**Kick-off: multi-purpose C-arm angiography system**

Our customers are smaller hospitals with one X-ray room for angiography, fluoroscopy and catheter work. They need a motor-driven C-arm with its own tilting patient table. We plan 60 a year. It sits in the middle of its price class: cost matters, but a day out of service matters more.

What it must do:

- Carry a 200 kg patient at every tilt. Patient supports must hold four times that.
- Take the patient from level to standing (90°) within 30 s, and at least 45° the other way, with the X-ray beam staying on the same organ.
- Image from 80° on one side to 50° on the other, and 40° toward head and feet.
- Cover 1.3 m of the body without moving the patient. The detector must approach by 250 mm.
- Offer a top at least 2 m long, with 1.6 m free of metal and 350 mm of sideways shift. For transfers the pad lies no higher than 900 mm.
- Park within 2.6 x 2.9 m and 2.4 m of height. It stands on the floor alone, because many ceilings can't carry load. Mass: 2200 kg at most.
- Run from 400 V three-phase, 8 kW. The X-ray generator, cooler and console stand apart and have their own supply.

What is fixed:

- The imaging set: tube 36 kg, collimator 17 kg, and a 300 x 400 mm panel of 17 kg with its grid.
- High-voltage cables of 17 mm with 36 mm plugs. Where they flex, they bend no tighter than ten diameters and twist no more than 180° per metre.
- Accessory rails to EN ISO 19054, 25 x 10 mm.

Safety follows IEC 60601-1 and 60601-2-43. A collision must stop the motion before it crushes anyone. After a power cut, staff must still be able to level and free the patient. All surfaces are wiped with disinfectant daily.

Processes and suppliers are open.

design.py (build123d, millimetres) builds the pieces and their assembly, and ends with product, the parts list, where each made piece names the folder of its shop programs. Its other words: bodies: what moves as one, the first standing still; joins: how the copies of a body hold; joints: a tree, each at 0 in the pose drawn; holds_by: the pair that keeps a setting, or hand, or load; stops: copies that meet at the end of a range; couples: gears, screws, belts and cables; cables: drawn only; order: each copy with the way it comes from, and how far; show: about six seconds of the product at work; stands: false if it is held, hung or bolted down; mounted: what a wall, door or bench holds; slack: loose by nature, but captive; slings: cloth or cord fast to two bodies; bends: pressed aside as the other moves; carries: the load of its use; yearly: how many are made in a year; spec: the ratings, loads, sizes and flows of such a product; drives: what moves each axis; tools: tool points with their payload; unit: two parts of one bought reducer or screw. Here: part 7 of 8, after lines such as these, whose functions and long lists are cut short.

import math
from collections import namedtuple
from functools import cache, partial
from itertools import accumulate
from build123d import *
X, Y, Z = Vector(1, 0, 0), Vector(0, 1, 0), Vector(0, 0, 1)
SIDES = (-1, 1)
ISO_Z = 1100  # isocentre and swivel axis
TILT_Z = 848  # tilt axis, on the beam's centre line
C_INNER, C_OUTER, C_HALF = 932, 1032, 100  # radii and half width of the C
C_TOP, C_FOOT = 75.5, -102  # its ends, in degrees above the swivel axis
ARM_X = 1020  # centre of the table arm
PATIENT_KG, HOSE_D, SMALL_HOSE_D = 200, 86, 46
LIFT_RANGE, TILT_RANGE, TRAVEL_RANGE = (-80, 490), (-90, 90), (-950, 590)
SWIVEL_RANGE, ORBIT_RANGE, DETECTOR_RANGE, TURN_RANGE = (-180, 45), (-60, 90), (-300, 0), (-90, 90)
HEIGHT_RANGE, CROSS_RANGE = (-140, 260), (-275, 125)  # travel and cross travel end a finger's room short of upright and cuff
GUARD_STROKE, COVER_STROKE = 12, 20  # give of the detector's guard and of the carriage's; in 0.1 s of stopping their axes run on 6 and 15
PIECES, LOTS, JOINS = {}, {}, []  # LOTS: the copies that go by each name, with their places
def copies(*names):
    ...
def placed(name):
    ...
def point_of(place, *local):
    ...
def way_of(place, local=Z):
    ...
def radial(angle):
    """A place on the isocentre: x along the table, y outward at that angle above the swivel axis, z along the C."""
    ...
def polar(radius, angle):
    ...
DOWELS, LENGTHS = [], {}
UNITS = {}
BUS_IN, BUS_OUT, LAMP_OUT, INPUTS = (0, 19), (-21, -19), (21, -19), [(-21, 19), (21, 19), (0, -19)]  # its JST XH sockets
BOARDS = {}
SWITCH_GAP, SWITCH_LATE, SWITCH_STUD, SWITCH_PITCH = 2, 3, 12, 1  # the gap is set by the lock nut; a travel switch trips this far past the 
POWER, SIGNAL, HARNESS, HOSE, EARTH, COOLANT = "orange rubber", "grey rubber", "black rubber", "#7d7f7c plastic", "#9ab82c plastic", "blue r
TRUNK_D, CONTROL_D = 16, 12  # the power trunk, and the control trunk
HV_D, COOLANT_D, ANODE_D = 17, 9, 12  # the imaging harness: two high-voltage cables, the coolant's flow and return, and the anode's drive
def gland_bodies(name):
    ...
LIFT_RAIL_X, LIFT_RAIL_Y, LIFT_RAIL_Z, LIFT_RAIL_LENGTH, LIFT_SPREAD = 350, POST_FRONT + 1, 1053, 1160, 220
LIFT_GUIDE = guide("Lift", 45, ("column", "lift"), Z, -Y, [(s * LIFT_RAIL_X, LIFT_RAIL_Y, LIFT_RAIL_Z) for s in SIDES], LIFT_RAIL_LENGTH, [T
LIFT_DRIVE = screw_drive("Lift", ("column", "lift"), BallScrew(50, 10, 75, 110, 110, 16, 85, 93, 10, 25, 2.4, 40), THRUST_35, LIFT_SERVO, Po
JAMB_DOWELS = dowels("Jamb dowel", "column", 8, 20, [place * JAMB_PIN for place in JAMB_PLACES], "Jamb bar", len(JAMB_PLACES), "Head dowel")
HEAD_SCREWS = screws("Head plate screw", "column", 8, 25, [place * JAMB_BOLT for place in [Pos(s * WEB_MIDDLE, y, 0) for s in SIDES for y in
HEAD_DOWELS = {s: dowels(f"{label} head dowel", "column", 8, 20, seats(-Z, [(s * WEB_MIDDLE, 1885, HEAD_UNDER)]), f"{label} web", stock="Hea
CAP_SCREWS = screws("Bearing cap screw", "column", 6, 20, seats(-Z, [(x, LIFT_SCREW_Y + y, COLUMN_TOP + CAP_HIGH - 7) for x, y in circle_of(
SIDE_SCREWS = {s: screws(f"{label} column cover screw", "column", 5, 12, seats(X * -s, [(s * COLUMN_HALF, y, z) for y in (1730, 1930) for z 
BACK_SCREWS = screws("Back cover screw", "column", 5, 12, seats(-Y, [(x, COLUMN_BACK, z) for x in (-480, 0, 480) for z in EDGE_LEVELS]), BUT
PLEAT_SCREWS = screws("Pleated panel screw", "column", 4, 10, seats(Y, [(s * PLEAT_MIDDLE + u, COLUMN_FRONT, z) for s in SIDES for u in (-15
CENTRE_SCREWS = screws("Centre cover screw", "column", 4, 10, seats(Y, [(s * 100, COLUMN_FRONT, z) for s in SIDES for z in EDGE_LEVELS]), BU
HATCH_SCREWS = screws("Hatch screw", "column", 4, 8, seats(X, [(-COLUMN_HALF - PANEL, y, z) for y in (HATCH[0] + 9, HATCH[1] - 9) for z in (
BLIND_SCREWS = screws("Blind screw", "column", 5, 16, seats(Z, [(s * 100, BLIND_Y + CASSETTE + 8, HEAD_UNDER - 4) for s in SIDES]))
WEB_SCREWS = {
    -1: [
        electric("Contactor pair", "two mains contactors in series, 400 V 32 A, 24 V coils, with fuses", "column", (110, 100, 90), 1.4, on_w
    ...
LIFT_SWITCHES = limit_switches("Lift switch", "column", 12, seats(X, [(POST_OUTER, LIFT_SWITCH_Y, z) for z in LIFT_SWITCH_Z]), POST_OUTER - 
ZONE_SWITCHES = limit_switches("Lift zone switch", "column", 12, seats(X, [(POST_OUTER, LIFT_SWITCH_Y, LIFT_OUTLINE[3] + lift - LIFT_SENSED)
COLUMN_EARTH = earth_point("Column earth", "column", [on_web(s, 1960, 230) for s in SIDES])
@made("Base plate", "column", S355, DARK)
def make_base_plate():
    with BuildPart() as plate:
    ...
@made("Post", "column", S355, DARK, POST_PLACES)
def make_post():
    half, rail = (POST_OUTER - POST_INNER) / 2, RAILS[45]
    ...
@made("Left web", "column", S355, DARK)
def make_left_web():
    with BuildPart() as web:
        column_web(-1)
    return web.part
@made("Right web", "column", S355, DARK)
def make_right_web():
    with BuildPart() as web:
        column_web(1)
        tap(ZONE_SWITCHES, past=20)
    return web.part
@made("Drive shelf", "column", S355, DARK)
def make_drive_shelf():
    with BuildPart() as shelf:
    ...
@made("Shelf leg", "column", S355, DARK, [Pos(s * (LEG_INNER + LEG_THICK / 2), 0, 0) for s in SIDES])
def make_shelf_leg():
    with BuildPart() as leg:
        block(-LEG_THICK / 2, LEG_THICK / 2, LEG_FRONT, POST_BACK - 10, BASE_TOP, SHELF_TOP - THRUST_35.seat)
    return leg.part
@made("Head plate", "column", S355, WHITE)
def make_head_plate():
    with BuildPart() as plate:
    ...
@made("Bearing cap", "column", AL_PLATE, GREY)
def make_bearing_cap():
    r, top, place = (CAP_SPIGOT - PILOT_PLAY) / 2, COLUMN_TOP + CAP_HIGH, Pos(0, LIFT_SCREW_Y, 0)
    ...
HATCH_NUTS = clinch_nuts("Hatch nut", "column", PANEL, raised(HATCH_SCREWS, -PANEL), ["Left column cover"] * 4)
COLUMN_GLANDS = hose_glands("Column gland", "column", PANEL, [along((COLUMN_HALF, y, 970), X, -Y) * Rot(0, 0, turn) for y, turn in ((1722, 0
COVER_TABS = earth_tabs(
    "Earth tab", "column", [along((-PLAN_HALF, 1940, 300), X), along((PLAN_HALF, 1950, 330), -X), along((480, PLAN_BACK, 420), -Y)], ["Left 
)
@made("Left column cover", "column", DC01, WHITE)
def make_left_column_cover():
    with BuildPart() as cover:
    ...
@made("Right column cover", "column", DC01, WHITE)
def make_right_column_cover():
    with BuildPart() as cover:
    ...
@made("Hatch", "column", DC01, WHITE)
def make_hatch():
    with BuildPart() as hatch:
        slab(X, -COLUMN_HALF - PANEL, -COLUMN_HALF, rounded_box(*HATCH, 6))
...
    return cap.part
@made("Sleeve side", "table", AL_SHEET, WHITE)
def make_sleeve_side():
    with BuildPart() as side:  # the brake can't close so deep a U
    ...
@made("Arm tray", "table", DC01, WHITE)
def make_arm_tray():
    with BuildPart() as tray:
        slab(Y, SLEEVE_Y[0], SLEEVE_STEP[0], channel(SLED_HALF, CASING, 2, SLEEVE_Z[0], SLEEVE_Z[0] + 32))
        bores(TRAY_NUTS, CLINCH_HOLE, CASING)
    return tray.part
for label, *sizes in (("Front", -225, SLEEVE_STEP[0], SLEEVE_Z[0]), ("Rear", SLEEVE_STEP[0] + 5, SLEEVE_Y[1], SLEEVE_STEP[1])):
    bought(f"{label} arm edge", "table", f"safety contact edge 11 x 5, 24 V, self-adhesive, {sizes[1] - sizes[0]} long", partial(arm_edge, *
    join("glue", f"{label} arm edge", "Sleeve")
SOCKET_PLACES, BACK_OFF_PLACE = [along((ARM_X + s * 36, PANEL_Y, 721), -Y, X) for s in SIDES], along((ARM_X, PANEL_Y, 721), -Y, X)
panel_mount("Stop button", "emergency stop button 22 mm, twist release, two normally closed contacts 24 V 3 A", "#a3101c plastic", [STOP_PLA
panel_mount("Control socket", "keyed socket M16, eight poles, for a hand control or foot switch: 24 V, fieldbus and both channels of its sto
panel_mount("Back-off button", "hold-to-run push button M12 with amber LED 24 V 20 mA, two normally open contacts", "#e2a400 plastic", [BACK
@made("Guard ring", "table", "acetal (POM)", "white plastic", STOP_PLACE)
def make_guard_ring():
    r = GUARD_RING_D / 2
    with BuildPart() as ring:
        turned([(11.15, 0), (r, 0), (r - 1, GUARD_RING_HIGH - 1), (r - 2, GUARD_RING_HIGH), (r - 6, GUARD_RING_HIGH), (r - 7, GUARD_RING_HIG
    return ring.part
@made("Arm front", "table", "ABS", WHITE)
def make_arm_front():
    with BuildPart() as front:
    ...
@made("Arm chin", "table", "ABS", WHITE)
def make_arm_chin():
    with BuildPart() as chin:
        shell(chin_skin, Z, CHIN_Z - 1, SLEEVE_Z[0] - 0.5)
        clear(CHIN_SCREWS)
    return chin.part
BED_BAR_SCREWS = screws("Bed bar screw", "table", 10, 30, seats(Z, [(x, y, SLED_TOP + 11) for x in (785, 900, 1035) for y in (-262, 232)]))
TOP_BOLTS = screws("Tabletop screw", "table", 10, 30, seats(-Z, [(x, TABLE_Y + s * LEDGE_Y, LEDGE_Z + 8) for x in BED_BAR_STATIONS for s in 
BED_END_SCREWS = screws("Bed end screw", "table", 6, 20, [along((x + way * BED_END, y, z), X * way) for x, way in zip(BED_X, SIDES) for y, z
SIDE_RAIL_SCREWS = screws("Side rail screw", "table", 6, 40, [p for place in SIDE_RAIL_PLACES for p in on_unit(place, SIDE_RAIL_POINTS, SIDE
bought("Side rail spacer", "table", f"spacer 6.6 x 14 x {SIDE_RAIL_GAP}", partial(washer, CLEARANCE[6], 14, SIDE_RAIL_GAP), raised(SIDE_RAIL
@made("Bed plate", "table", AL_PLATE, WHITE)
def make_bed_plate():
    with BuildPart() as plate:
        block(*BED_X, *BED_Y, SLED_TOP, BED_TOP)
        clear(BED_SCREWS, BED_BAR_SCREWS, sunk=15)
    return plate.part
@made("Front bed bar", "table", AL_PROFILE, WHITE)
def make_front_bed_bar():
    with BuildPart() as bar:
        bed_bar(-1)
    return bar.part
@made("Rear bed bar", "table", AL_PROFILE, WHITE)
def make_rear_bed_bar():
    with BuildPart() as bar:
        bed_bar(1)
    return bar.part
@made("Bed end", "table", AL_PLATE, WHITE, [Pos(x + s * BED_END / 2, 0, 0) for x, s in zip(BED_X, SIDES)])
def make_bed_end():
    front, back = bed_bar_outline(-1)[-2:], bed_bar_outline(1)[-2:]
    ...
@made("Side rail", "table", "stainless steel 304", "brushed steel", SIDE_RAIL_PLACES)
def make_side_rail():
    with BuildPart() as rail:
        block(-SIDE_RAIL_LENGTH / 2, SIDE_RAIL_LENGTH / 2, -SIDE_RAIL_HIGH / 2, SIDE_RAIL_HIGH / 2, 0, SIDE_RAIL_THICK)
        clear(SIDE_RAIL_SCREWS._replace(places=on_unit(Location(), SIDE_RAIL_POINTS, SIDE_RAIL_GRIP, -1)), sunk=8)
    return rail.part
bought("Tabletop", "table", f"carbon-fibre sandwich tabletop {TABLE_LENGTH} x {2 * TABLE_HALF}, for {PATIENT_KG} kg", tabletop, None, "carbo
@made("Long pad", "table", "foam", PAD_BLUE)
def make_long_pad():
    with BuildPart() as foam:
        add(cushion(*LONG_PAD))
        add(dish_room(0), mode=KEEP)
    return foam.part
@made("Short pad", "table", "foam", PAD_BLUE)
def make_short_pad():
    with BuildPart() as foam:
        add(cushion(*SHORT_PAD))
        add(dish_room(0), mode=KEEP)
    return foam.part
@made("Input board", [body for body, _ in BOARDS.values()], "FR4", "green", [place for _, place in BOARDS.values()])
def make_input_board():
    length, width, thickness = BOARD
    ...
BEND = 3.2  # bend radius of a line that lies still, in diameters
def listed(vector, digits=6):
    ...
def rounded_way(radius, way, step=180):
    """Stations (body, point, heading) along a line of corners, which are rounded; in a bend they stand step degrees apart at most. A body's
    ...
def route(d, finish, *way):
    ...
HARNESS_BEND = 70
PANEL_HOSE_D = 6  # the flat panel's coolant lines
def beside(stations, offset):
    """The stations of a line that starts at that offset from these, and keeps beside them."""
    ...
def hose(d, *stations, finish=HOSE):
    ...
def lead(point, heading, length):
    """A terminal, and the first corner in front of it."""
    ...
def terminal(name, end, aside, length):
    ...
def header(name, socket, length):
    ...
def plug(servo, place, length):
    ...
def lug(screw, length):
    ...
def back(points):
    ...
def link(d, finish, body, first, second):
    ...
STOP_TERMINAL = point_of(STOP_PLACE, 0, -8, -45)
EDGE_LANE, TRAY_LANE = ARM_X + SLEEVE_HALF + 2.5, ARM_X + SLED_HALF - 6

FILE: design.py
route(3, HARNESS, "table", (EDGE_LANE, -225, SLEEVE_Z[0] + 6), (EDGE_LANE, -250, SLEEVE_Z[0] + 6), (EDGE_LANE, -266, 650), (EDGE_LANE, -296, 650), (ARM_X + 64, -296, 750), STOP_TERMINAL)
route(3, HARNESS, "table", (EDGE_LANE, 635, SLEEVE_STEP[1]), (EDGE_LANE, 635, 675), (TRAY_LANE, 610, 662), (TRAY_LANE, -245, 662), (ARM_X + 64, -280, 750), STOP_TERMINAL)
for place, depth in zip((*SOCKET_PLACES, BACK_OFF_PLACE), (28, 28, 24)):
    route(4, SIGNAL, "table", *lead(point_of(place, 0, 0, -depth), Y, 48 - depth), (place.position.X, -285, 755), (ARM_X, -265, 770), STOP_TERMINAL)

# In the carriage, and through the swivel's bore. The lines that pass it are torsion-rated (180 degrees a metre), and are gripped untwisted with the swivel at the middle of its range.
# Between its two grips nothing holds a line: the stations there only show its way
HOLDER_OUTLET = LARGE_ELBOWS[0].position
TOWED = rounded_way(TOW_BEND, ["carriage", *TOW_WAY], 45)[:-1]
PAST_GRIP = rounded_way(HARNESS_BEND, ["holder", (0, GRIP_Y, ISO_Z), (0, HOLDER_OUTLET.Y, ISO_Z), (HOLDER_OUTLET.X, HOLDER_OUTLET.Y, ISO_Z)])
for d, finish, u, v in CHAIN_HARNESS:
    hose(d, *beside(TOWED, Y * u - Z * (HARNESS_RISE + v)), *beside(PAST_GRIP, in_grip(u, v)), finish=finish)
TRUNK_WAYS = [  # at the duct's mouth the trunks leave the harness, and pass round the saddle's left edge
    [(-168, 1415, ISO_Z + 16), (-168, 1296, ISO_Z + 16), (-168, 1296, 1000), *back(terminal("Swivel amplifier", 1, -22, 75))],
    [(-150, 1400, ISO_Z + 36), (-150, 1316, ISO_Z + 36), (-150, 1316, 935), (-70, 1316, 935), *back(terminal("Carriage safety module", 1, -12.5, 102))],
]
for (d, finish, u, v), way in zip(CHAIN_TRUNKS, TRUNK_WAYS):
    *ducted, (_, point, heading) = beside(TOWED[:-1], way_of(CLIP_PLACES[1], (0, u, v)))
    hose(d, *ducted, *rounded_way(BEND * d, ["carriage", *lead(point, heading, 44 - d), *way]), finish=finish)


def coiled(lane, before, after):
    """A line from corners on the carriage up through its grip, three quarters round the coil, along the axis through the holder's grip, and on to corners on the holder."""
    d, finish, x = lane
    top, start = point_of(COIL_GRIP_PLACE, x, -GRIP_LENGTH / 2, COIL_GRIP_HIGH / 2), COIL_START + X * x
    drift, coil = X * (-COIL_PITCH / math.tau), []
    for turn in (k * math.pi / 4 for k in range(1, 7)):
        out = Z * math.sin(turn) - Y * math.cos(turn)
        coil.append(("carriage", top + (Y + out) * COIL_R + drift * turn, out.cross(X) * COIL_R + drift))
    first = rounded_way(BEND * d, ["carriage", *before, *back(lead(top, -Z, GRIP_LENGTH + 18))])
    hose(d, *first, *coil, *rounded_way(BEND * d, ["holder", *lead(start, -Y, after[0]), *after[1:]]), finish=finish)


link(4, EARTH, "carriage", terminal("Orbit amplifier", -1, -22, 25), lug(CARRIAGE_EARTH.places[0], 25))
route(9, POWER, "carriage", *terminal("Orbit amplifier", -1, 10, 32), (0, 1296, 650), *back(terminal("Swivel amplifier", -1, 0, 32)))
for name, side in zip(("Swivel amplifier", "Orbit amplifier"), SIDES):
    link(6, SIGNAL, "carriage", terminal(name, 1, -10, 25), terminal("Carriage safety module", 1, 22 * side, 30))
GUARD_LANE = 1283  # the sensors' leads run between plate and band
for place in GUARD_SENSORS.places:
    barrel = point_of(place, 0, 0, 7)
    corner = Vector(barrel.X, GUARD_LANE, barrel.Z)
    route(3, SIGNAL, "carriage", barrel + (corner - barrel).normalized() * 9, corner, (barrel.X, GUARD_LANE, 925), *back(terminal("Carriage safety module", 1, 12, 92)))
for place, y in zip(SWIVEL_SWITCHES.places, (1300, 1328)):
    tail = point_of(place, 0, 0, -SWITCH_STUD)
    route(4, SIGNAL, "carriage", tail, (tail.X, y, tail.Z), (tail.X, y, 900), (16 + math.copysign(30, tail.X), y, 900), *back(terminal("Carriage safety module", 1, 16, 67)))
route(8, POWER, "carriage", *terminal("Swivel amplifier", 1, 22, 130), (-72, 1275, 1030), (-72, 1275, SWIVEL_PINION_Z), (-72, 1508, SWIVEL_PINION_Z), *back(plug(SWIVEL_SERVO, SWIVEL_MOTOR_PLACE, 28)))
HOLDER_LUG = HOLDER_EARTH.places[0]
coiled(COIL_LANES[0], [*terminal("Carriage safety module", 1, 0, 40), (0, 1273, 960), (139, 1273, 1020), (139, 1273, 1150)], [GRIP_Y - HOLDER_OUTLET.Y, HOLDER_OUTLET - Z * 22])
coiled(COIL_LANES[1], [*terminal("Orbit amplifier", 1, 10, 150), (72, 1287, 1040), (72, 1273, 1157)], [72, (9, 1084, 1005), *back(plug(ORBIT_SERVO, ORBIT_MOTOR_PLACE, 55))])
coiled(COIL_LANES[2], [*lug(CARRIAGE_EARTH.places[0], 15), (50, 1315, 680), (50, 1315, 980), (64, 1287, 1040), (64, 1273, 1168)], [48, (1, 1110, 1020), *back(lug(HOLDER_LUG, 25))])
route(4, EARTH, "holder", *lug(HOLDER_LUG, 20), (110, HOLDER_OUTLET.Y + 19, ISO_Z - 20), HOLDER_OUTLET + Vector(0, 19, -15))


def hanging(d, bend, elbow, places, bodies, reach, *between):
    """A hose from one elbow's mouth to the other's, round corners of which the first and last lie reach in front of the mouths."""
    first, last = (lead(*elbow_mouth(elbow, place), reach) for place in places)
    hose(d, *rounded_way(bend, [bodies[0], *first, *between, bodies[1], *back(last)], 45))


# The hoses over orbit and detector lift are ribbed guide hoses of ball-jointed links, 1730 and 550 long. Their links stop at these radii, so that no pose bends them tighter; the elbows turn after them.
HOSE_BEND, SMALL_HOSE_BEND = 260, 150
hanging(HOSE_D, HOSE_BEND, LARGE_ELBOW, LARGE_ELBOWS, LARGE_BODIES, 132, "holder", (267, 1094, 772), (282, 1119, 441), "C", (296, 582, 432), (294, 568, 854))
hanging(SMALL_HOSE_D, SMALL_HOSE_BEND, SMALL_ELBOW, SMALL_ELBOWS, SMALL_BODIES, 26, "slide", (275, 104, 1649), "C", (258, 383, 1651))


def through_elbow(place, elbow=SMALL_ELBOW, depth=34):
    """The corner inside an elbow, and its mouth."""
    mouth, out = elbow_mouth(elbow, place)
    return [mouth - out * depth, mouth]


def in_c(x, radius, start, end):
    """Corners along the hollow of the C."""
    count = round(abs(end - start) / 8)
    return [(x, *polar(radius, start + (end - start) * k / count)) for k in range(count + 1)]

# In the C: down to the tube and the collimator, up to the detector
NOSE_INLET = LARGE_ELBOWS[1].position


def manifold(name, k, length):
    return lead(point_of(MANIFOLD_PLACE, MANIFOLD_LANES[name][k], MANIFOLD[1] - 11, MANIFOLD_PORT), way_of(MANIFOLD_PLACE, Y), length)


def from_nose(x, dy, dz):
    """In through the nose's elbow, to the lane x."""
    inlet = NOSE_INLET + Vector(0, dy, dz)
    return [inlet, (x, inlet.Y, inlet.Z)]


TUBE_LINES = [  # diameter, finish, socket and its depth; x and radius in the C's hollow; where it comes from
    (HV_D, HARNESS, TUBE_PLUGS[0], 29, -9, 995, from_nose(-9, 0, -17)), (HV_D, HARNESS, TUBE_PLUGS[1], 29, 9, 975, from_nose(9, 0, 1)), (ANODE_D, POWER, ANODE_SOCKET, 19, -25, 982, from_nose(-25, -16, -8)),
    (COOLANT_D, COOLANT, COOLANT_PORTS[0], 19, 26, 992, manifold("tube", 0, 152)), (COOLANT_D, COOLANT, COOLANT_PORTS[1], 19, 26, 978, manifold("tube", 1, 140)),
]
for d, finish, socket, depth, x, r, start in TUBE_LINES:
    socket, shift = Vector(socket), (r - C_MIDDLE) / 18
    route(d, finish, "C", *start, (x, *polar(r, shift - 0.5)), *in_c(x, r, -10, -56), (x, *polar(r, -64.6 - shift)), (0.6 * x + 0.4 * socket.X, 325, socket.Z), socket + Y * 10, socket - Y * depth)
for k, (s, port) in enumerate(zip(SIDES, PANEL_PORTS)):  # flow and return: from the harness to the manifold, and on to the flat panel
    route(COOLANT_D, COOLANT, "C", *from_nose(MANIFOLD_LANES["cooler"][k], 15, 5 * s - 9), *back(manifold("cooler", k, 50)))
    lane = -35 + 7 * k
    route(
        PANEL_HOSE_D, COOLANT, "C", *manifold("panel", k, 170), (-22 + 7 * k, *polar(C_MIDDLE, 1.2)), *in_c(lane, C_MIDDLE, 9, 57), (10 * k - 21, *polar(C_MIDDLE, 63.8)), (10 * k - 21, *polar(880, 65.3)), (0, 385 + 10 * s, 1824),
        *[point + Y * (10 * s) for point in through_elbow(SMALL_ELBOWS[1])],
    )
    aside = way_of(SMALL_ELBOWS[0], X) * (10 * s)
    route(
        PANEL_HOSE_D, COOLANT, "slide", *[point + aside for point in back(through_elbow(SMALL_ELBOWS[0]))], Vector(64, 107, 1834) + aside, (15 + 12 * s, 66, 1880), (12 * s, 40, 1810), (12 * s, 0, 1745),
        "detector", Vector(port) - Z * 9,
    )
route(CONTROL_D, SIGNAL, "C", NOSE_INLET + Z * 22, (72, 856, ISO_Z + 37), *back(terminal("C terminal", 1, 0, 39)))
route(4, EARTH, "C", NOSE_INLET + Y * 27, (70, 883, ISO_Z + 15), (70, 910, 1020), *back(lug(C_EARTH.places[0], 22)))
for s in SIDES:  # from each contact edge, round the C's foot and up its hollow
    foot = [point_of(radial(C_FOOT), *at) for at in ((s * EDGE_X, C_OUTER + 4, 27), (s * EDGE_X, C_OUTER + 4, -18), (s * 6, C_MIDDLE, -20), (s * 6, C_MIDDLE, 20))]
    route(
        3, SIGNAL, "C", *foot, *in_c(s * 40, C_MIDDLE + 22, -97, -9), (-30, *polar(C_MIDDLE, 0.3 * s - 0.8)), (-30, 905, ISO_Z + 5 * s - 13), (-55, 905, 1190), *back(terminal("C terminal", -1, 12 + 3 * s, 14)),
    )
route(  # the collimator's supply, bus and guard
    8, SIGNAL, "C", *terminal("C terminal", -1, 5, 32), (-62, 880, 1150), (-28, 890, ISO_Z + 8), (-28, *polar(962, 0)), *in_c(-12, 962, -8, -57), (-12, *polar(962, -64.4)), (-12, 340, 345), (0, 240, 360),
    Vector(COLLIMATOR_SOCKET) - Z * 30, COLLIMATOR_SOCKET,
)
route(  # the flat panel's supply, fibre and guard, and the turn amplifier's supply, bus and stop channels
    CONTROL_D, HARNESS, "C", *terminal("C terminal", -1, -10, 50), (-70, 850, 1150), (-10, 870, ISO_Z + 28), (-10, *polar(C_MIDDLE, 1.5)), *in_c(-15, C_MIDDLE, 9, 57), (0, *polar(C_MIDDLE, 63)),
    (0, *polar(880, 65)), (0, 385, 1824), *through_elbow(SMALL_ELBOWS[1]),
)
route(
    6, SIGNAL, "C", *terminal("C terminal", 1, -14, 22), (55, 885, 1165), (14, 890, ISO_Z + 28), (14, *polar(C_MIDDLE, 1.5)), *in_c(14, C_MIDDLE, 9, 57), (14, *polar(C_MIDDLE, 63.5)), (14, *polar(890, 65)),
    (25, 330, 1900), (60, 275, 1925), (62, 228, 1925), terminal("Detector amplifier", 1, 0, 0)[0],
)
route(6, POWER, "C", terminal("Detector amplifier", -1, 0, 0)[0], (-60, 236, 1925), (-50, 262, 1885), *back(plug(DETECTOR_SERVO, DETECTOR_MOTOR_PLACE, 35)))

# In the slide and the detector
route(12, HARNESS, "slide", *back(through_elbow(SMALL_ELBOWS[0])), (64, 107, 1834), (15, 66, 1880), (0, 40, 1810), (0, 0, 1745), "detector", (0, 0, PANEL_PLUG))
route(5, SIGNAL, "slide", *back(through_elbow(SMALL_ELBOWS[0])), (66, 114, 1836), (62, 120, 1880), (62, 125, 1960), (62, 133, 2045), terminal("Turn amplifier", 1, 0, 0)[0])
route(5, POWER, "slide", *terminal("Turn amplifier", -1, 0, 20), (-62, 125, 1950), (-15, 70, 1850), (*STATOR_LEAD, 1760), (*STATOR_LEAD, STATOR_Z[1]))
route(4, SIGNAL, "slide", *terminal("Turn amplifier", -1, 12, 15), (-68, 125, 1950), (-58, 75, 1850), (*ENCODER_LEAD, 1750), (*ENCODER_LEAD, ENCODER_Z[1]))
route(5, SIGNAL, "detector", (0, 30, PANEL_TOP + 8), (0, 100, PANEL_TOP + 8), *back(header("Detector", BUS_IN, 19)))
for place, side, socket in zip(KEYPAD_PLACES, (-1, 1, -1), INPUTS[::-1]):
    behind_keys = point_of(place, 0, -12, -5)
    route(3, SIGNAL, "detector", behind_keys, behind_keys - way_of(place) * 30, (side * 90, 100, PANEL_TOP + 12), *back(header("Detector", socket, 17)))


if __name__ == "__main__":
    assembly = Compound(
        children=[
            *placed("Lift rail"),  # Lift rail
            *placed("Lift block"),  # Lift block
            *placed("Lift rail screw"),  # Lift rail screw
            *placed("Lift block screw"),  # Lift block screw
            *placed("Lift stop ring"),  # Lift stop ring
            *placed("Lift screw"),  # Lift screw
            *placed("Lift nut"),  # Lift nut
            *placed("Lift safety nut"),  # Lift safety nut
            *placed("Lift bearing outer ring"),  # Lift bearing outer ring
            *placed("Lift bearing inner ring"),  # Lift bearing inner ring
            *placed("Lift lock nut"),  # Lift lock nut
            *placed("Lift motor"),  # Lift motor
            *placed("Lift motor shaft"),  # Lift motor shaft
            *placed("Lift tail outer ring"),  # Lift tail outer ring
            *placed("Lift tail inner ring"),  # Lift tail inner ring
            *placed("Lift bearing screw"),  # Lift bearing screw
            *placed("Lift motor screw"),  # Lift motor screw
            *placed("Lift nut screw"),  # Lift nut screw
            *placed("Head dowel"),  # Head dowel
            *placed("M8 cap screw"),  # M8 cap screw
            *placed("Bearing cap screw"),  # Bearing cap screw
            *placed("M5 cover screw"),  # M5 cover screw
            *placed("M4 cover screw"),  # M4 cover screw
            *placed("Short cover screw"),  # Short cover screw
            *placed("Blind screw"),  # Blind screw
            *placed("Contactor pair"),  # Contactor pair
            *placed("Unit screw"),  # Unit screw
            *placed("Safety relay"),  # Safety relay
            *placed("Bus supply"),  # Bus supply
            *placed("Control supply"),  # Control supply
            *placed("Motion controller"),  # Motion controller
            *placed("Fuse terminal"),  # Fuse terminal
            *placed("Connector panel"),  # Connector panel
            *placed("Lift amplifier"),  # Lift amplifier
            *placed("Tilt amplifier"),  # Tilt amplifier
            *placed("Rescue battery"),  # Rescue battery
            *placed("Board stand-off"),  # Board stand-off
            *placed("Board screw"),  # Board screw
            *placed("Lift switch"),  # Lift switch
            *placed("Earth lug"),  # Earth lug
            *placed("Earth screw"),  # Earth screw
            *placed("Base plate"),  # Base plate
            *placed("Post"),  # Post
            *placed("Left web"),  # Left web
            *placed("Right web"),  # Right web
            *placed("Drive shelf"),  # Drive shelf
            *placed("Shelf leg"),  # Shelf leg
            *placed("Head plate"),  # Head plate
            *placed("Bearing cap"),  # Bearing cap
            *placed("Hatch nut"),  # Hatch nut
            *placed("Hose gland"),  # Hose gland
            *placed("Hose gland elbow"),  # Hose gland elbow
            *placed("Hose gland nut"),  # Hose gland nut
            *placed("Earth tab"),  # Earth tab
            *placed("Left column cover"),  # Left column cover
            *placed("Right column cover"),  # Right column cover
            *placed("Hatch"),  # Hatch
            *placed("Back cover"),  # Back cover
            *placed("Pleated panel"),  # Pleated panel
            *placed("Panel ledge"),  # Panel ledge
            *placed("Centre cover"),  # Centre cover
            *placed("Clinch nut"),  # Clinch nut
            *placed("Blind cassette"),  # Blind cassette
            *placed("Blind"),  # Blind
            *placed("Blind hem bar"),  # Blind hem bar
            *placed("M4 cap screw"),  # M4 cap screw
            *placed("Jamb bar"),  # Jamb bar
            *placed("Shutter guide"),  # Shutter guide
            *placed("Tilt outer ring"),  # Tilt outer ring
            *placed("Tilt inner ring"),  # Tilt inner ring
            *placed("Tilt motor"),  # Tilt motor
            *placed("Tilt motor shaft"),  # Tilt motor shaft
            *placed("Tilt end washer"),  # Tilt end washer
            *placed("Tilt end screw"),  # Tilt end screw
            *placed("Tilt ring screw"),  # Tilt ring screw
            *placed("Hub disc screw"),  # Hub disc screw
            *placed("Tilt motor screw"),  # Tilt motor screw
            *placed("Neck rear screw"),  # Neck rear screw
            *placed("Neck front screw"),  # Neck front screw
            *placed("Neck dowel"),  # Neck dowel
            *placed("Lift bracket screw"),  # Lift bracket screw
            *placed("Shutter stand-off"),  # Shutter stand-off
            *placed("Shutter screw"),  # Shutter screw
            *placed("Stop buffer"),  # Stop buffer
            *placed("Tilt switch"),  # Tilt switch
            *placed("Lift carriage"),  # Lift carriage
            *placed("Tilt stop"),  # Tilt stop
            *placed("Lift nut bracket"),  # Lift nut bracket
            *placed("Tilt pinion"),  # Tilt pinion
            *placed("Hub disc"),  # Hub disc
            *placed("Neck"),  # Neck
            *placed("Shutter"),  # Shutter
            *placed("Travel rail"),  # Travel rail
            *placed("Travel block"),  # Travel block
            *placed("Travel rail screw"),  # Travel rail screw
            *placed("Travel stop ring"),  # Travel stop ring
            *placed("Travel screw"),  # Travel screw
            *placed("Travel nut"),  # Travel nut
            *placed("Travel safety nut"),  # Travel safety nut
            *placed("Travel bearing outer ring"),  # Travel bearing outer ring
            *placed("Travel bearing inner ring"),  # Travel bearing inner ring
            *placed("Travel lock nut"),  # Travel lock nut
            *placed("Travel motor"),  # Travel motor
            *placed("Travel motor shaft"),  # Travel motor shaft
            *placed("Travel tail outer ring"),  # Travel tail outer ring
            *placed("Travel tail inner ring"),  # Travel tail inner ring
            *placed("Travel bearing screw"),  # Travel bearing screw
            *placed("Travel motor screw"),  # Travel motor screw
            *placed("Long M8 cap screw"),  # Long M8 cap screw
            *placed("Travel seat screw"),  # Travel seat screw
            *placed("Travel tail screw"),  # Travel tail screw
            *placed("Travel housing screw"),  # Travel housing screw
            *placed("Band stand-off"),  # Band stand-off
            *placed("M6 cap screw"),  # M6 cap screw
            *placed("Upright screw"),  # Upright screw
            *placed("Travel switch"),  # Travel switch
            *placed("Beam grommet"),  # Beam grommet
            *placed("Harness grommet"),  # Harness grommet
            *placed("Tilt sensor"),  # Tilt sensor
            *placed("Chain clamp screw"),  # Chain clamp screw
            *placed("Trough stand-off"),  # Trough stand-off
            *placed("Chain clamp"),  # Chain clamp
            *placed("Energy chain"),  # Energy chain
            *placed("Beam"),  # Beam
            *placed("Rail pad"),  # Rail pad
            *placed("Hub plate"),  # Hub plate
            *placed("Table seat"),  # Table seat
            *placed("Chain trough"),  # Chain trough
            *placed("Travel seat"),  # Travel seat
            *placed("Travel tail block"),  # Travel tail block
            *placed("Travel nut housing"),  # Travel nut housing
            *placed("Beam band"),  # Beam band
            *placed("Beam trim"),  # Beam trim
            *placed("Left rear cover"),  # Left rear cover
            *placed("Right rear cover"),  # Right rear cover
            *placed("Left slot seal"),  # Left slot seal
            *placed("Right slot seal"),  # Right slot seal
            *placed("Beam end cap"),  # Beam end cap
            *placed("End trim"),  # End trim
            *placed("Swivel outer ring"),  # Swivel outer ring
            *placed("Swivel inner ring"),  # Swivel inner ring
            *placed("Swivel motor"),  # Swivel motor
            *placed("Swivel motor shaft"),  # Swivel motor shaft
            *placed("Swivel end washer"),  # Swivel end washer
            *placed("Swivel end screw"),  # Swivel end screw
            *placed("Swivel ring screw"),  # Swivel ring screw
            *placed("Swivel motor screw"),  # Swivel motor screw
            *placed("Spacer screw"),  # Spacer screw
            *placed("Spacer dowel"),  # Spacer dowel
            *placed("Swivel amplifier"),  # Swivel amplifier
            *placed("Orbit amplifier"),  # Orbit amplifier
            *placed("Carriage safety module"),  # Carriage safety module
            *placed("Carriage stand-off"),  # Carriage stand-off
            *placed("Carriage guard sensor"),  # Carriage guard sensor
            *placed("Carriage guard plunger"),  # Carriage guard plunger
            *placed("Upper wrap stand-off"),  # Upper wrap stand-off
            *placed("Lower wrap stand-off"),  # Lower wrap stand-off
            *placed("Front wrap stand-off"),  # Front wrap stand-off
            *placed("Rear wrap stand-off"),  # Rear wrap stand-off
            *placed("Bed end screw"),  # Bed end screw
            *placed("Swivel wheel screw"),  # Swivel wheel screw
            *placed("Carriage cord grip"),  # Carriage cord grip
            *placed("Saddle"),  # Saddle
            *placed("Carriage spacer"),  # Carriage spacer
            *placed("Swivel plate"),  # Swivel plate
            *placed("Swivel stop"),  # Swivel stop
            *placed("Swivel dog"),  # Swivel dog
            *placed("Swivel pinion"),  # Swivel pinion
            *placed("Swivel wheel"),  # Swivel wheel
            *placed("Left carriage cover"),  # Left carriage cover
            *placed("Right carriage cover"),  # Right carriage cover
            *placed("Tow duct"),  # Tow duct
            *placed("Upper wrap"),  # Upper wrap
            *placed("Lower wrap"),  # Lower wrap
            *placed("Orbit motor"),  # Orbit motor
            *placed("Orbit motor shaft"),  # Orbit motor shaft
            *placed("Orbit end washer"),  # Orbit end washer
            *placed("Orbit motor screw"),  # Orbit motor screw
            *placed("Holder screw"),  # Holder screw
            *placed("Idler bracket screw"),  # Idler bracket screw
            *placed("Roller carrier screw"),  # Roller carrier screw
            *placed("Holder stand-off"),  # Holder stand-off
            *placed("Holder cord grip"),  # Holder cord grip
            *placed("Holder"),  # Holder
            *placed("Eccentric roller"),  # Eccentric roller
            *placed("Roller"),  # Roller
            *placed("Roller lock screw"),  # Roller lock screw
            *placed("Roller carrier"),  # Roller carrier
            *placed("Carrier foot"),  # Carrier foot
            *placed("Orbit pulley"),  # Orbit pulley
            *placed("Orbit belt"),  # Orbit belt
            *placed("Belt loop"),  # Belt loop
            *placed("Idler"),  # Idler
            *placed("Idler bracket"),  # Idler bracket
            *placed("Large elbow screw"),  # Large elbow screw
            *placed("Large grommet"),  # Large grommet
            *placed("Large elbow"),  # Large elbow
            *placed("Large backing ring"),  # Large backing ring
            *placed("Left holder cover"),  # Left holder cover
            *placed("Right holder cover"),  # Right holder cover
            *placed("Belt clamp screw"),  # Belt clamp screw
            *placed("Cover bar screw"),  # Cover bar screw
            *placed("End bracket screw"),  # End bracket screw
            *placed("End plate screw"),  # End plate screw
            *placed("C terminal"),  # C terminal
            *placed("M5 cap screw"),  # M5 cap screw
            *placed("Coolant manifold"),  # Coolant manifold
            *placed("C profile"),  # C profile
            *placed("Inner race wire"),  # Inner race wire
            *placed("Outer race wire"),  # Outer race wire
            *placed("Channel liner"),  # Channel liner
            *placed("Contact edge"),  # Contact edge
            *placed("Track stop"),  # Track stop
            *placed("Track buffer"),  # Track buffer
            *placed("Belt tensioner plate"),  # Belt tensioner plate
            *placed("Belt tensioner"),  # Belt tensioner
            *placed("Belt anchor plate"),  # Belt anchor plate
            *placed("Belt anchor"),  # Belt anchor
            *placed("Cover bar"),  # Cover bar
            *placed("Nose bar"),  # Nose bar
            *placed("C nose"),  # C nose
            *placed("Detector rail"),  # Detector rail
            *placed("Detector block"),  # Detector block
            *placed("Detector block screw"),  # Detector block screw
            *placed("Detector motor"),  # Detector motor
            *placed("Detector motor shaft"),  # Detector motor shaft
            *placed("Nut ring screw"),  # Nut ring screw
            *placed("End block screw"),  # End block screw
            *placed("Detector amplifier"),  # Detector amplifier
            *placed("Bracket stand-off"),  # Bracket stand-off
            *placed("Bracket cover screw"),  # Bracket cover screw
            *placed("Detector spindle"),  # Detector spindle
            *placed("Spindle stop ring"),  # Spindle stop ring
            *placed("Driven nut"),  # Driven nut
            *placed("Nut ring"),  # Nut ring
            *placed("Nut pulley"),  # Nut pulley
            *placed("Motor pulley"),  # Motor pulley
            *placed("Detector belt"),  # Detector belt
            *placed("End bracket"),  # End bracket
            *placed("Nut carrier"),  # Nut carrier
            *placed("End block"),  # End block
            *placed("Small elbow screw"),  # Small elbow screw
            *placed("Small grommet"),  # Small grommet
            *placed("Small elbow"),  # Small elbow
            *placed("Small backing ring"),  # Small backing ring
            *placed("Left bracket cover"),  # Left bracket cover
            *placed("Right bracket cover"),  # Right bracket cover
            *placed("Hood spacer"),  # Hood spacer
            *placed("Hood screw"),  # Hood screw
            *placed("Turn amplifier"),  # Turn amplifier
            *placed("Slide plate"),  # Slide plate
            *placed("Slide foot"),  # Slide foot
            *placed("Gusset"),  # Gusset
            *placed("Slide cheek"),  # Slide cheek
            *placed("Hood"),  # Hood
            *placed("Turn outer ring"),  # Turn outer ring
            *placed("Turn inner ring"),  # Turn inner ring
            *placed("Turn ring screw"),  # Turn ring screw
            *placed("Detector hub screw"),  # Detector hub screw
            *placed("Turn stop screw"),  # Turn stop screw
            *placed("Turn dog screw"),  # Turn dog screw
            *placed("Turn stator"),  # Turn stator
            *placed("Turn rotor"),  # Turn rotor
            *placed("Turn encoder board"),  # Turn encoder board
            *placed("Turn encoder ring"),  # Turn encoder ring
            *placed("Collar"),  # Collar
            *placed("Frame dowel"),  # Frame dowel
            *placed("Panel stand-off"),  # Panel stand-off
            *placed("Detector hub"),  # Detector hub
            *placed("Detector frame"),  # Detector frame
            *placed("Keypad"),  # Keypad
            *placed("Detector hood"),  # Detector hood
            *placed("Detector band"),  # Detector band
            *placed("Detector guard"),  # Detector guard
            *placed("Flat panel"),  # Flat panel
            *placed("Grid carrier"),  # Grid carrier
            *placed("Scatter grid"),  # Scatter grid
            *placed("Grid release"),  # Grid release
            *placed("Cradle stand-off"),  # Cradle stand-off
            *placed("Bulkhead screw"),  # Bulkhead screw
            *placed("Collimator cover spacer"),  # Collimator cover spacer
            *placed("End plate"),  # End plate
            *placed("Tube cradle"),  # Tube cradle
            *placed("X-ray tube"),  # X-ray tube
            *placed("Collimator"),  # Collimator
            *placed("Collimator cover"),  # Collimator cover
            *placed("Collimator band"),  # Collimator band
            *placed("Collimator cap"),  # Collimator cap
            *placed("Tube end cap"),  # Tube end cap
            *placed("Bulkhead"),  # Bulkhead
            *placed("Left tube cover"),  # Left tube cover
            *placed("Right tube cover"),  # Right tube cover
            *placed("Tube cover seal"),  # Tube cover seal
            *placed("Height rail"),  # Height rail
            *placed("Height block"),  # Height block
            *placed("Height stop ring"),  # Height stop ring
            *placed("Height screw"),  # Height screw
            *placed("Height nut"),  # Height nut
            *placed("Height safety nut"),  # Height safety nut
            *placed("Height bearing outer ring"),  # Height bearing outer ring
            *placed("Height bearing inner ring"),  # Height bearing inner ring
            *placed("Height lock nut"),  # Height lock nut
            *placed("Height motor"),  # Height motor
            *placed("Height motor shaft"),  # Height motor shaft
            *placed("Height tail outer ring"),  # Height tail outer ring
            *placed("Height tail inner ring"),  # Height tail inner ring
            *placed("Height bearing screw"),  # Height bearing screw
            *placed("Height seat screw"),  # Height seat screw
            *placed("Height tail screw"),  # Height tail screw
            *placed("Height housing screw"),  # Height housing screw
            *placed("Arm root screw"),  # Arm root screw
            *placed("Slot band stand-off"),  # Slot band stand-off
            *placed("Slot band screw"),  # Slot band screw
            *placed("Band hem screw"),  # Band hem screw
            *placed("Upright stand-off"),  # Upright stand-off
            *placed("Upright cover screw"),  # Upright cover screw
            *placed("Travel amplifier"),  # Travel amplifier
            *placed("Height amplifier"),  # Height amplifier
            *placed("Cross amplifier"),  # Cross amplifier
            *placed("Upright safety module"),  # Upright safety module
            *placed("Upright grommet"),  # Upright grommet
            *placed("Upright plate"),  # Upright plate
            *placed("Upright side plate"),  # Upright side plate
            *placed("Height seat"),  # Height seat
            *placed("Height tail block"),  # Height tail block
            *placed("Height nut housing"),  # Height nut housing
            *placed("Riser plate"),  # Riser plate
            *placed("Lower slot band cassette"),  # Lower slot band cassette
            *placed("Lower slot band"),  # Lower slot band
            *placed("Lower slot band hem bar"),  # Lower slot band hem bar
            *placed("Upper slot band cassette"),  # Upper slot band cassette
            *placed("Upper slot band"),  # Upper slot band
            *placed("Upper slot band hem bar"),  # Upper slot band hem bar
            *placed("Upright earth tab"),  # Upright earth tab
            *placed("Lid plug"),  # Lid plug
            *placed("Upright buffer"),  # Upright buffer
            *placed("Upright cover"),  # Upright cover
            *placed("Upper lid"),  # Upper lid
            *placed("Lower lid"),  # Lower lid
            *placed("Cross rail"),  # Cross rail
            *placed("Cross block"),  # Cross block
            *placed("Cross stop ring"),  # Cross stop ring
            *placed("Cross screw"),  # Cross screw
            *placed("Cross nut"),  # Cross nut
            *placed("Cross bearing outer ring"),  # Cross bearing outer ring
            *placed("Cross bearing inner ring"),  # Cross bearing inner ring
            *placed("Cross lock nut"),  # Cross lock nut
            *placed("Cross motor"),  # Cross motor
            *placed("Cross motor shaft"),  # Cross motor shaft
            *placed("Cross bearing screw"),  # Cross bearing screw
            *placed("Cross motor screw"),  # Cross motor screw
            *placed("Cross seat screw"),  # Cross seat screw
            *placed("Cross tail screw"),  # Cross tail screw
            *placed("Arm cuff screw"),  # Arm cuff screw
            *placed("Arm grommet"),  # Arm grommet
            *placed("Arm"),  # Arm
            *placed("Arm pad"),  # Arm pad
            *placed("Seat pad"),  # Seat pad
            *placed("Arm cheek"),  # Arm cheek
            *placed("Arm root"),  # Arm root
            *placed("Cross seat"),  # Cross seat
            *placed("Cross tail block"),  # Cross tail block
            *placed("Cross tail bush"),  # Cross tail bush
            *placed("Cross buffer"),  # Cross buffer
            *placed("Cross nut housing"),  # Cross nut housing
            *placed("Inner arm cover"),  # Inner arm cover
            *placed("Arm cuff"),  # Arm cuff
            *placed("Arm front spacer"),  # Arm front spacer
            *placed("Arm front screw"),  # Arm front screw
            *placed("Chin stand-off"),  # Chin stand-off
            *placed("Bed screw"),  # Bed screw
            *placed("Sled"),  # Sled
            *placed("Sleeve"),  # Sleeve
            *placed("Service cap"),  # Service cap
            *placed("Sleeve side"),  # Sleeve side
            *placed("Arm tray"),  # Arm tray
            *placed("Front arm edge"),  # Front arm edge
            *placed("Rear arm edge"),  # Rear arm edge
            *placed("Stop button"),  # Stop button
            *placed("Stop button nut"),  # Stop button nut
            *placed("Control socket"),  # Control socket
            *placed("Control socket nut"),  # Control socket nut
            *placed("Back-off button"),  # Back-off button
            *placed("Back-off button nut"),  # Back-off button nut
            *placed("Guard ring"),  # Guard ring
            *placed("Arm front"),  # Arm front
            *placed("Arm chin"),  # Arm chin
            *placed("Bed bar screw"),  # Bed bar screw
            *placed("Tabletop screw"),  # Tabletop screw
            *placed("Side rail screw"),  # Side rail screw
            *placed("Side rail spacer"),  # Side rail spacer
            *placed("Bed plate"),  # Bed plate
            *placed("Front bed bar"),  # Front bed bar
            *placed("Rear bed bar"),  # Rear bed bar
            *placed("Bed end"),  # Bed end
            *placed("Side rail"),  # Side rail
            *placed("Tabletop"),  # Tabletop
            *placed("Long pad"),  # Long pad
            *placed("Short pad"),  # Short pad
            *placed("Input board"),  # Input board
        ]
    )

# ================================================================ order of assembly
def named(what):
    """A group, one copy, or all copies of a piece."""
    return copies(what) if what in LOTS else [what]


def put(what, way=None, travel=0, **more):
    step = {"put": [copy for name in what.split(" + ") for copy in named(name)], **more}
    return [{**step, "from": listed(way), "travel": travel} if way is not None else step]


def each(name, travel, local=Z):
    """Every copy comes along its own axis; those that point the same way share a step."""
    ways = {}
    for copy, place in LOTS[name].items():
        ways.setdefault(tuple(listed(way_of(place, local))), []).append(copy)
    return [{"put": group, "from": list(way), "travel": travel} for way, group in ways.items()]


def fasten(*names, sunk=25):
    return [step for name in names for step in each(name, LENGTHS[name] + sunk)]


def singly(steps):
    return [{**step, "put": [copy]} for step in steps for copy in step["put"]]


def only(steps, *numbers):
    """The steps for some copies only."""
    kept = [{**step, "put": [copy for copy in step["put"] if int(copy.rsplit("-", 1)[1]) in numbers]} for step in steps]
    return [step for step in kept if step["put"]]


def group(name, *steps):
    return [{"group": name, "steps": [step for part in steps for step in part]}]


def unit(name):
    k = list(UNITS).index(name)
    return each(name, 120) + only(fasten("Unit screw"), 2 * k + 1, 2 * k + 2)


def board(name):
    k = list(BOARDS).index(name)
    four = range(4 * k + 1, 4 * k + 5)
    return only(fasten("Board stand-off"), *four) + only(each("Input board", 20), k + 1) + only(fasten("Board screw"), *four)


def motor(name, way=None, travel=0, **more):
    return put(f"{name} motor + {name} motor shaft", way, travel, **more)


def keyed(name, wheel):
    return each(wheel, 70) + each(f"{name} end washer", 20) + fasten(f"{name} end screw")


def rings(name, way, travel):
    return put(f"{name} outer ring + {name} inner ring", way, travel)


def spindle(drive, housing):
    """A ball screw with its nut, nut housing and bearings."""
    name, out = drive.name, way_of(drive.place)
    steps = put(f"{name} screw + {name} nut + {name} stop ring" + f" + {name} safety nut" * bool(drive.spec.safety)) + put(housing, way_of(drive.nut_place), drive.end + 100)
    steps += fasten(f"{name} nut screw") + rings(f"{name} bearing", -out, 130) + put(f"{name} lock nut", -out, 100)
    return steps + (rings(f"{name} tail", out, 30) if drive.spec.tail else [])


def seated(drive, block_name):
    """The seat block with its drive, and the ball screw in it."""
    name, out = drive.name, way_of(drive.place)
    return put(block_name) + motor(name, -out, 30) + fasten(f"{name} motor screw") + put(f"@{name.lower()} spindle", out, 120) + singly(fasten(f"{name} bearing screw"))


def elbow_on(cover, size, number):
    fittings = each(f"{size} backing ring", 12, -Z) + each(f"{size} grommet", 12) + each(f"{size} elbow", 30)
    return group(cover.lower(), put(cover), only(fittings, number), only(fasten(f"{size} elbow screw", sunk=70), 2 * number - 1, 2 * number))


def gland_on(name, way):
    return put(f"{name} + {name} elbow", way, 30) + each(f"{name} nut", 20, -Z)


def stopped(name):
    """The two stop blocks of an axis, each with its buffer, onto their dowels."""
    steps = each(f"{name} stop dowel", 20)
    for k, buffer in enumerate(singly(each(f"{name} buffer", 45)), 1):
        steps += group(f"{name.lower()} stop {k}", put(f"{name} stop-{k}"), [buffer]) + put(f"@{name.lower()} stop {k}", -Y, 60)
    return steps + fasten(f"{name} stop screw", sunk=35)


def earthed(name):
    return each(f"{name} lug", 10) + fasten(f"{name} screw")


COLUMN_ORDER = [
    put("Base plate"), put("Post", Z, 50), put("Left web", -X, 50), put("Right web", X, 50), put("Shelf leg", -Y, 200), put("Drive shelf", -Y, 200), each("Left head dowel", 20), each("Right head dowel", 20),
    put("Lift rail", -Y, 50), fasten("Lift rail screw"), each("Lift switch", 30), each("Lift zone switch", 30),
    *[unit(name) for name, (body, *_) in UNITS.items() if body == "column"], board("Column"), earthed("Column earth"),
    motor("Lift", path=[[0, 0, -8], [0, -300, 0]]), fasten("Lift motor screw"),
    group("lift spindle", spindle(LIFT_DRIVE, "Lift nut bracket")), put("@lift spindle", Z, 120), singly(fasten("Lift bearing screw")),
    group(
        "lift carriage", put("Lift carriage"), put("Lift block", Y, 30), fasten("Lift block screw"), motor("Tilt", Y, 120), fasten("Tilt motor screw"),
        each("Tilt switch", 30), rings("Tilt", -Y, 60), fasten("Tilt ring screw"), keyed("Tilt", "Tilt pinion"), fasten("Shutter stand-off"),
        stopped("Tilt"),
    ),
    put("@lift carriage", Z, 1250), fasten("Lift bracket screw"),
    group("hub", put("Neck"), put("Neck rear dowel", Y, 30), put("Neck front dowel", -Y, 30), put("Hub disc", Y, 40), fasten("Neck rear screw")),
    put("@hub", -Y, 60), fasten("Hub disc screw"),
    *[
        group(f"jamb {k}", put(f"Jamb bar-{k}"), only(each("Jamb dowel", 20), k), only(each("Shutter guide", 20, -X), k), only(fasten("Shutter guide screw"), *range(5 * k - 4, 5 * k + 1))) + put(f"@jamb {k}", Z, 20)
        for k in (1, 2)
    ],
    group("shutter", put("Shutter"), each("Shutter nut", 10, -Z)), put("@shutter", -Y, 120), fasten("Shutter screw"),
    group("head", put("Head plate"), put("Blind cassette + Blind + Blind hem bar", -Z, 30), fasten("Blind screw")),
    put("@head", Z, 750), fasten("Head plate screw", "Hem bar screw"), put("Bearing cap", Z, 40), fasten("Bearing cap screw"),
    put("Centre cover", -Y, 120), fasten("Centre cover screw"), put("Pleated panel", -Y, 40), fasten("Pleated panel screw"),
    group("left cover", put("Left column cover"), only(each("Panel ledge", 10, X), 1, 3), each("Hatch nut", 10, -Z), only(each("Earth tab", 10), 1)), put("@left cover", -X, 60), fasten("Left column cover screw"), put("Hatch", -X, 20), fasten("Hatch screw"),
    group("right cover", put("Right column cover"), only(each("Panel ledge", 10, X), 2, 4), gland_on("Column gland", X), only(each("Earth tab", 10), 2)), put("@right cover", X, 60), fasten("Right column cover screw"),
    group("back cover", put("Back cover"), only(each("Earth tab", 10), 3)), put("@back cover", Y, 30), fasten("Back cover screw"),
]
BEAM_ORDER = [
    group("right rear cover", put("Right rear cover"), gland_on("Beam gland", Z)),
    group("trough", put("Chain trough"), put("Chain clamp-1", Z, 20), only(fasten("Chain clamp screw"), 1, 2), put("Energy chain", Z, 20)),
    group(
        "beam", put("Beam"), put("Rail pad", -Y, 30), put("Table seat", -Y, 30), put("Hub plate", Y, 30), each("Travel switch", 30), each("Beam grommet", 25), each("Harness grommet", 25),
        unit("Tilt sensor"), put("Travel rail", -Y, 40), fasten("Travel rail screw"),
        put("Left rear cover", Y, 200), put("@right rear cover", Y, 200), fasten("Rear cover screw", "Trough stand-off"), put("@trough", Y, 120), fasten("Trough screw"),
    ),
    put("@beam", -Y, 60), fasten("Neck front screw", sunk=100),
    group("travel spindle", spindle(TRAVEL_DRIVE, "Travel nut housing")),
    group("travel drive", seated(TRAVEL_DRIVE, "Travel seat"), put("Travel tail block", -X, 40)),
    put("@travel drive", -Y, 140), fasten("Travel seat screw", "Travel tail screw"),
    group("saddle", put("Saddle"), put("Travel block", Y, 30), fasten("Travel block screw", "Lower wrap stand-off")),
    put("@saddle", -X, 1300), fasten("Travel housing screw", "Band stand-off", "Rear wrap stand-off"),
    put("Beam band", -Y, 30), fasten("Band screw"), put("Beam trim", -Y, 20), each("Beam end cap", 30, X), fasten("End cap screw"), put("End trim", -Y, 20),
    put("Left slot seal-1 + Right slot seal-1", -Z, 10), put("Left slot seal-2 + Right slot seal-2", Z, 10),
    group(
        "swivel plate", put("Swivel plate"), motor("Swivel", Y, 110), fasten("Swivel motor screw"), unit("Swivel amplifier"), unit("Orbit amplifier"), unit("Carriage safety module"),
        earthed("Carriage earth"), fasten("Carriage stand-off", "Upper wrap stand-off", "Front wrap stand-off"), each("Swivel switch", 30), each("Carriage cord grip", 20), fasten("Carriage grip screw"),
    ),
    *[group(f"spacer {k}", put(f"Carriage spacer-{k}"), only(each("Spacer dowel", 20), k, k + len(SPACER_PLACES))) + put(f"@spacer {k}", -Y, 40) for k in range(1, len(SPACER_PLACES) + 1)],
    put("@swivel plate", -Y, 260), fasten("Spacer screw"), rings("Swivel", -Y, 50), fasten("Swivel ring screw"),
    group("swivel wheel", put("Swivel wheel"), each("Swivel dog", 30, X), fasten("Swivel dog screw", sunk=35)),
    put("@swivel wheel", -Y, 50), fasten("Swivel wheel screw"), keyed("Swivel", "Swivel pinion"), stopped("Swivel"),
    put("Carriage guard sensor + Carriage guard plunger", X, 45),
    group("tow duct", put("Tow duct"), put("Chain clamp-2", -Z, 20), only(fasten("Chain clamp screw"), 3, 4)),
    put("Upper wrap", Z, 340), fasten("Upper wrap screw"), put("@tow duct", Z, 420), fasten("Rear wrap screw"), put("Lower wrap", path=[[0, 0, -175], [0, -420, 0]]), fasten("Lower wrap screw", "Front wrap screw"),
    put("Left carriage cover", -X, 60), put("Right carriage cover", X, 60), fasten("Carriage cover screw"),
]
C_MIDDLE_WAY = way_of(radial((C_TOP + C_FOOT + 1.5) / 2), Y)
C_ORDER = [
    put("Holder", -Y, 50), fasten("Holder screw"), earthed("Holder earth"), put("Holder cord grip", -Y, 50), fasten("Holder grip screw"),
    group("orbit drive", motor("Orbit"), keyed("Orbit", "Orbit pulley")), put("@orbit drive", -Y, 120), fasten("Orbit motor screw"),
    group("idlers", put("Idler bracket"), each("Idler", 30)), put("@idlers", -Y, 130), fasten("Idler bracket screw", sunk=70), put("Belt loop", in_place="threaded"),
    group(
        "C", put("C profile"), *[put(f"{name}-{k}", X * s, 30) for name in ("Inner race wire", "Outer race wire") for k, s in ((1, -1), (2, 1))],
        put("Channel liner-1", X, 30), put("Channel liner-2", -X, 30), each("Track stop", 30, X), fasten("Track stop screw"),
        only(each("Track buffer", 20, X), 1, 2), only(each("Track buffer", 20, -X), 3, 4), unit("C terminal"), earthed("C earth"), each("Coolant manifold", 30), fasten("Manifold screw"),
        each("Belt anchor plate", 20, Y), each("Belt tensioner plate", 20, Y), put("Orbit belt", in_place="wound"), each("Belt anchor", 20, Y), each("Belt tensioner", 20, Y), fasten("Belt clamp screw"), put("Contact edge", C_MIDDLE_WAY, 1100),
        each("Cover bar", 30, -Y), each("Nose bar", 30, -Y), fasten("Cover bar screw"),
    ),
    put("@C", -Y, 200),
    *[
        group(f"rollers {k}", put(f"Roller carrier-{k}"), only(each("Carrier foot", 10, Y), k), only(each("Eccentric roller" if k < 3 else "Roller", 20), *range(1 + (k - 1) % 2 * 4, 5 + (k - 1) % 2 * 4)),
              only(each("Roller lock screw", 20), *range(4 * k - 3, 4 * k + 1)), only(fasten("Holder stand-off"), k))
        + put(f"@rollers {k}", X if k < 3 else -X, 80)
        for k in range(1, len(CARRIER_PLACES) + 1)
    ],
    fasten("Roller carrier screw"), put("Left holder cover", -X, 90), elbow_on("Right holder cover", "Large", 1), put("@right holder cover", X, 90), fasten("Holder cover screw"),
    elbow_on("C nose", "Large", 2), put("@c nose", -Y, 80), fasten("Nose screw"),
]
GUSSET_TO_PLATE, GUSSET_TO_FOOT = fasten("Gusset screw")
DETECTOR_ORDER = [
    group("end bracket", put("End bracket"), unit("Detector amplifier"), fasten("Head plug")), put("@end bracket", way_of(radial(C_TOP)), 60), fasten("End bracket screw", sunk=70),
    group(
        "detector drive", put("Nut carrier"), put("Detector spindle + Spindle stop ring + Driven nut + Nut ring", Z, 60), fasten("Nut ring screw"), motor("Detector", Z, 50), fasten("Detector motor screw"),
        put("Nut pulley", -Z, 30), put("Motor pulley", -Z, 30), put("Detector belt", in_place="wound"), each("End block", 20, -Z), fasten("Spindle screw", "Bracket stand-off"),
    ),
    put("@detector drive", path=[[0, 0, -150], [0, -200, 0]]), fasten("Nut carrier screw"),
    group("slide foot", put("Slide foot"), put("Gusset", Z, 20), [GUSSET_TO_FOOT]),
    group(
        "slide", put("Slide plate"), put("Detector rail", Y, 20), fasten("Detector rail screw"), put("@slide foot", -Y, 20),
        [GUSSET_TO_PLATE], fasten("Slide foot screw"), put("Detector block", -Z, 160), unit("Turn amplifier"),
    ),
    put("@slide", -Y, 70), singly(fasten("Detector block screw", sunk=70)), fasten("End block screw"),
    group("turn shaft", put("Detector hub"), put("Turn encoder ring", Z, 50), put("Turn rotor", Z, 40), fasten("Turn dog screw"), put("Frame dowel", -Z, 20)),
    group("collar", put("Collar"), put("Turn stator", -Z, 80), put("Turn encoder board", -Z, 50), rings("Turn", -Z, 40), fasten("Turn ring screw", "Turn stop screw"), put("@turn shaft", -Z, 80), fasten("Detector hub screw")),
    put("@collar", -Z, 30), fasten("Collar screw"), put("Slide cheek-1", -X, 40), put("Slide cheek-2", X, 40), fasten("Slide cheek screw"),
    each("Hood spacer", 10), elbow_on("Hood", "Small", 1), put("@hood", -Y, 300), fasten("Hood screw"),
    put("Left bracket cover", -X, 110), elbow_on("Right bracket cover", "Small", 2), put("@right bracket cover", X, 110), fasten("Bracket cover screw", "Bar end screw"),
    group("detector hood", put("Detector hood"), each("Keypad", 15, -Z), put("Detector band", -Z, 20)),
    group("detector frame", put("Detector frame"), fasten("Panel stand-off"), board("Detector"), put("@detector hood", Z, 100), fasten("Detector hood screw")),
    put("@detector frame", -Z, 30), fasten("Detector frame screw", sunk=90), put("Flat panel + Grid carrier", -Z, 60), fasten("Panel screw", sunk=70), put("Detector guard", -Z, 60), fasten("Guard screw"), put("Scatter grid", -Y, 450), put("Grid release", -Y, 50),
]
TUBE_ORDER = [
    each("End plate", 20, -Z), fasten("End plate screw"), put("Tube cradle", Z, 30), fasten("Cradle stand-off"),
    group("tube cap", put("Tube end cap"), put("Bulkhead", Y, 20)), put("@tube cap", -Y, 70), fasten("Bulkhead screw"),
    put("X-ray tube", Z, 160), singly(fasten("Tube screw")), put("Tube cover seal", Z, 20), put("Left tube cover", -X, 110), put("Right tube cover", X, 110), fasten("Tube cover screw"),
    put("Collimator", Z, 20), fasten("Collimator screw"), each("Collimator cover spacer", 10),
    group("collimator housing", put("Collimator cover"), put("Collimator band", Z, 20), put("Collimator cap", Z, 20)), put("@collimator housing", Z, 230), fasten("Collimator cover screw"),
]
TABLE_ORDER = [
    group(
        "upright", put("Upright plate"), put("Upright side plate", -Y, 20), fasten("Side plate screw"), unit("Travel amplifier"), unit("Height amplifier"), unit("Cross amplifier"), unit("Upright safety module"),
        earthed("Upright earth"), each("Upright grommet", 35), put("Height rail", -Y, 30), fasten("Height rail screw", "Upright stand-off"),
    ),
    put("@upright", -Y, 100), fasten("Upright screw"),
    group("riser", put("Riser plate"), put("Height block", Y, 30), fasten("Height block screw")), put("@riser", Z, 640),
    group("height spindle", spindle(HEIGHT_DRIVE, "Height nut housing")),
    group("height drive", seated(HEIGHT_DRIVE, "Height seat"), put("Height tail block", -Z, 40)),
    put("@height drive", -Y, 120), fasten("Height seat screw", "Height tail screw", "Height housing screw"),
    group("arm", put("Arm"), put("Arm pad + Seat pad", Z, 20), put("Arm cheek-1", -X, 20), put("Arm cheek-2", X, 20), put("Arm root", Y, 20), each("Arm grommet", 20), put("Cross rail", Z, 30), fasten("Cross rail screw")),
    put("@arm", -Y, 120), singly(fasten("Arm root screw")), earthed("Arm earth"), fasten("Slot band stand-off"),
    *[put(f"{label} slot band cassette + {label} slot band + {label} slot band hem bar", -Y, 30) for label in ("Lower", "Upper")], fasten("Slot band screw", "Band hem screw"),
    group("upright cover", put("Upright cover"), only(each("Upright earth tab", 10), 1), each("Upright buffer", 10)), group("upper lid", put("Upper lid"), only(each("Upright earth tab", 10), 2), each("Lid plug", 10)),
    group("lower lid", put("Lower lid"), only(each("Upright earth tab", 10), 3)), put("@upper lid", Z, 220), put("@lower lid", -Z, 200), fasten("Lid screw"),
    put("@upright cover", -Y, 1650), fasten("Upright cover screw"),
    group("cross spindle", spindle(CROSS_DRIVE, "Cross nut housing")), group("cross tail", put("Cross tail block"), put("Cross tail bush + Cross buffer", Y, 20)),
    group("cross drive", seated(CROSS_DRIVE, "Cross seat"), put("@cross tail", -Y, 40)), put("@cross drive", Z, 90), fasten("Cross seat screw", "Cross tail screw"),
    group("sled", put("Sled"), put("Cross block", -Z, 30), fasten("Cross block screw"), earthed("Table earth")), put("@sled", -Y, 600), fasten("Cross housing screw"),
    put("Inner arm cover", Z, 220), fasten("Inner cover screw"), put("Arm cuff", Z, 260), fasten("Arm cuff screw"),
    group("sleeve", put("Sleeve"), put("Sleeve side", -X, 20), each("Sleeve nut", 10, -Z), each("Service cap nut", 10, -Z), each("Service cap", 10), fasten("Service cap screw")),
    put("@sleeve", -Y, 1250), fasten("Sleeve screw"),
    group("tray", put("Arm tray"), each("Tray nut", 10, -Z)), put("@tray", -Z, 50), fasten("Tray screw", "Chin stand-off"), put("Front arm edge + Rear arm edge", X, 20),
    group(
        "arm front", put("Arm front"), each("Guard ring", 20), *[each(name, 70) + each(f"{name} nut", 45, -Z) for name in ("Stop button", "Control socket", "Back-off button")],
    ),
    each("Arm front spacer", 10), put("@arm front", -Y, 80), fasten("Arm front screw"), put("Arm chin", -Z, 40), fasten("Chin screw"),
    group(
        "bed", put("Bed plate"), put("Front bed bar", Z, 40), put("Rear bed bar", Z, 40), fasten("Bed bar screw"), put("Bed end-1", -X, 20), put("Bed end-2", X, 20), fasten("Bed end screw"),
        each("Side rail spacer", 20), each("Side rail", 20), fasten("Side rail screw"),
    ),
    put("@bed", Z, 30), fasten("Bed screw"), put("Tabletop", Z, 80), fasten("Tabletop screw"), put("Long pad + Short pad", Z, 60),
]

# ================================================================ axes and drives
# name: type, carried by, moves, point, direction, range. The controller keeps the links from each other, from the ceiling and from the floor:
# the beam tilts far only when lifted (the safety relay sees to that too), the C is lowered only when orbited, and it swivels over only with the table aside.
AXES = {
    "lift": ("slide", "column", "lift", (0, LIFT_RAIL_Y, TILT_Z), Z, LIFT_RANGE),
    "tilt": ("hinge", "lift", "beam", (0, RING_FRONT, TILT_Z), Y, TILT_RANGE),
    "travel": ("slide", "beam", "carriage", (0, PAD_FRONT, TILT_Z), X, TRAVEL_RANGE),
    "swivel": ("hinge", "carriage", "holder", (0, PLATE_FRONT, ISO_Z), Y, SWIVEL_RANGE),
    "orbit": ("hinge", "holder", "C", (0, 0, ISO_Z), X, ORBIT_RANGE),
    "detector lift": ("slide", "C", "slide", (0, SLIDE_PLATE_BACK, BRACKET_FOOT), Z, DETECTOR_RANGE),
    "detector turn": ("hinge", "slide", "detector", (0, 0, TURN_SEAT), Z, TURN_RANGE),
    "table height": ("slide", "beam", "arm", (ARM_X, UPRIGHT_PLATE_FRONT, RISER_Z), Z, HEIGHT_RANGE),
    "table cross": ("slide", "arm", "table", (ARM_X, 0, ARM_PAD_TOP), Y, CROSS_RANGE),
}
# Shafts that turn with an axis: what carries them, and their place
SHAFTS = {
    "lift screw": ("column", LIFT_DRIVE.place), "tilt pinion": ("lift", TILT_MOTOR_PLACE), "travel screw": ("beam", TRAVEL_DRIVE.place), "swivel pinion": ("carriage", SWIVEL_MOTOR_PLACE),
    "orbit pulley": ("holder", ORBIT_MOTOR_PLACE), "detector nut": ("C", DETECTOR_NUT_PLACE), "detector pulley": ("C", DETECTOR_MOTOR_PLACE),
    "height screw": ("beam", HEIGHT_DRIVE.place), "cross screw": ("arm", CROSS_DRIVE.place),
}
# Guards, which a collision pushes in against the springs inside their sensors: what carries them, point, direction, stroke, and the moving and fixed piece that meet at its ends
GUARDS = {
    "detector guard": ("detector", (0, 0, PANEL_FACE), Z, GUARD_STROKE, ["Grid carrier-1", "Flat panel-1"]),
    "carriage guard": ("carriage", GUARD_SENSORS.places[1].position, -X, COVER_STROKE, ["Carriage guard plunger-2", "Carriage guard sensor-2"]),
}
# Turning axes that end on steel: their stop, and the dog that meets it
END_STOPS = {"tilt": (TILT_STOP, "Hub disc-1"), "swivel": (SWIVEL_STOP, "Swivel dog-1")}
# Elbows, which their hoses turn
ELBOW_BODIES = LARGE_BODIES + SMALL_BODIES + gland_bodies("Column gland") + gland_bodies("Beam gland")
ELBOWS = dict(zip(ELBOW_BODIES, zip(("holder", "C", "slide", "C", "column", "column", "beam", "beam"), LARGE_ELBOWS + SMALL_ELBOWS + COLUMN_GLANDS + BEAM_GLANDS)))
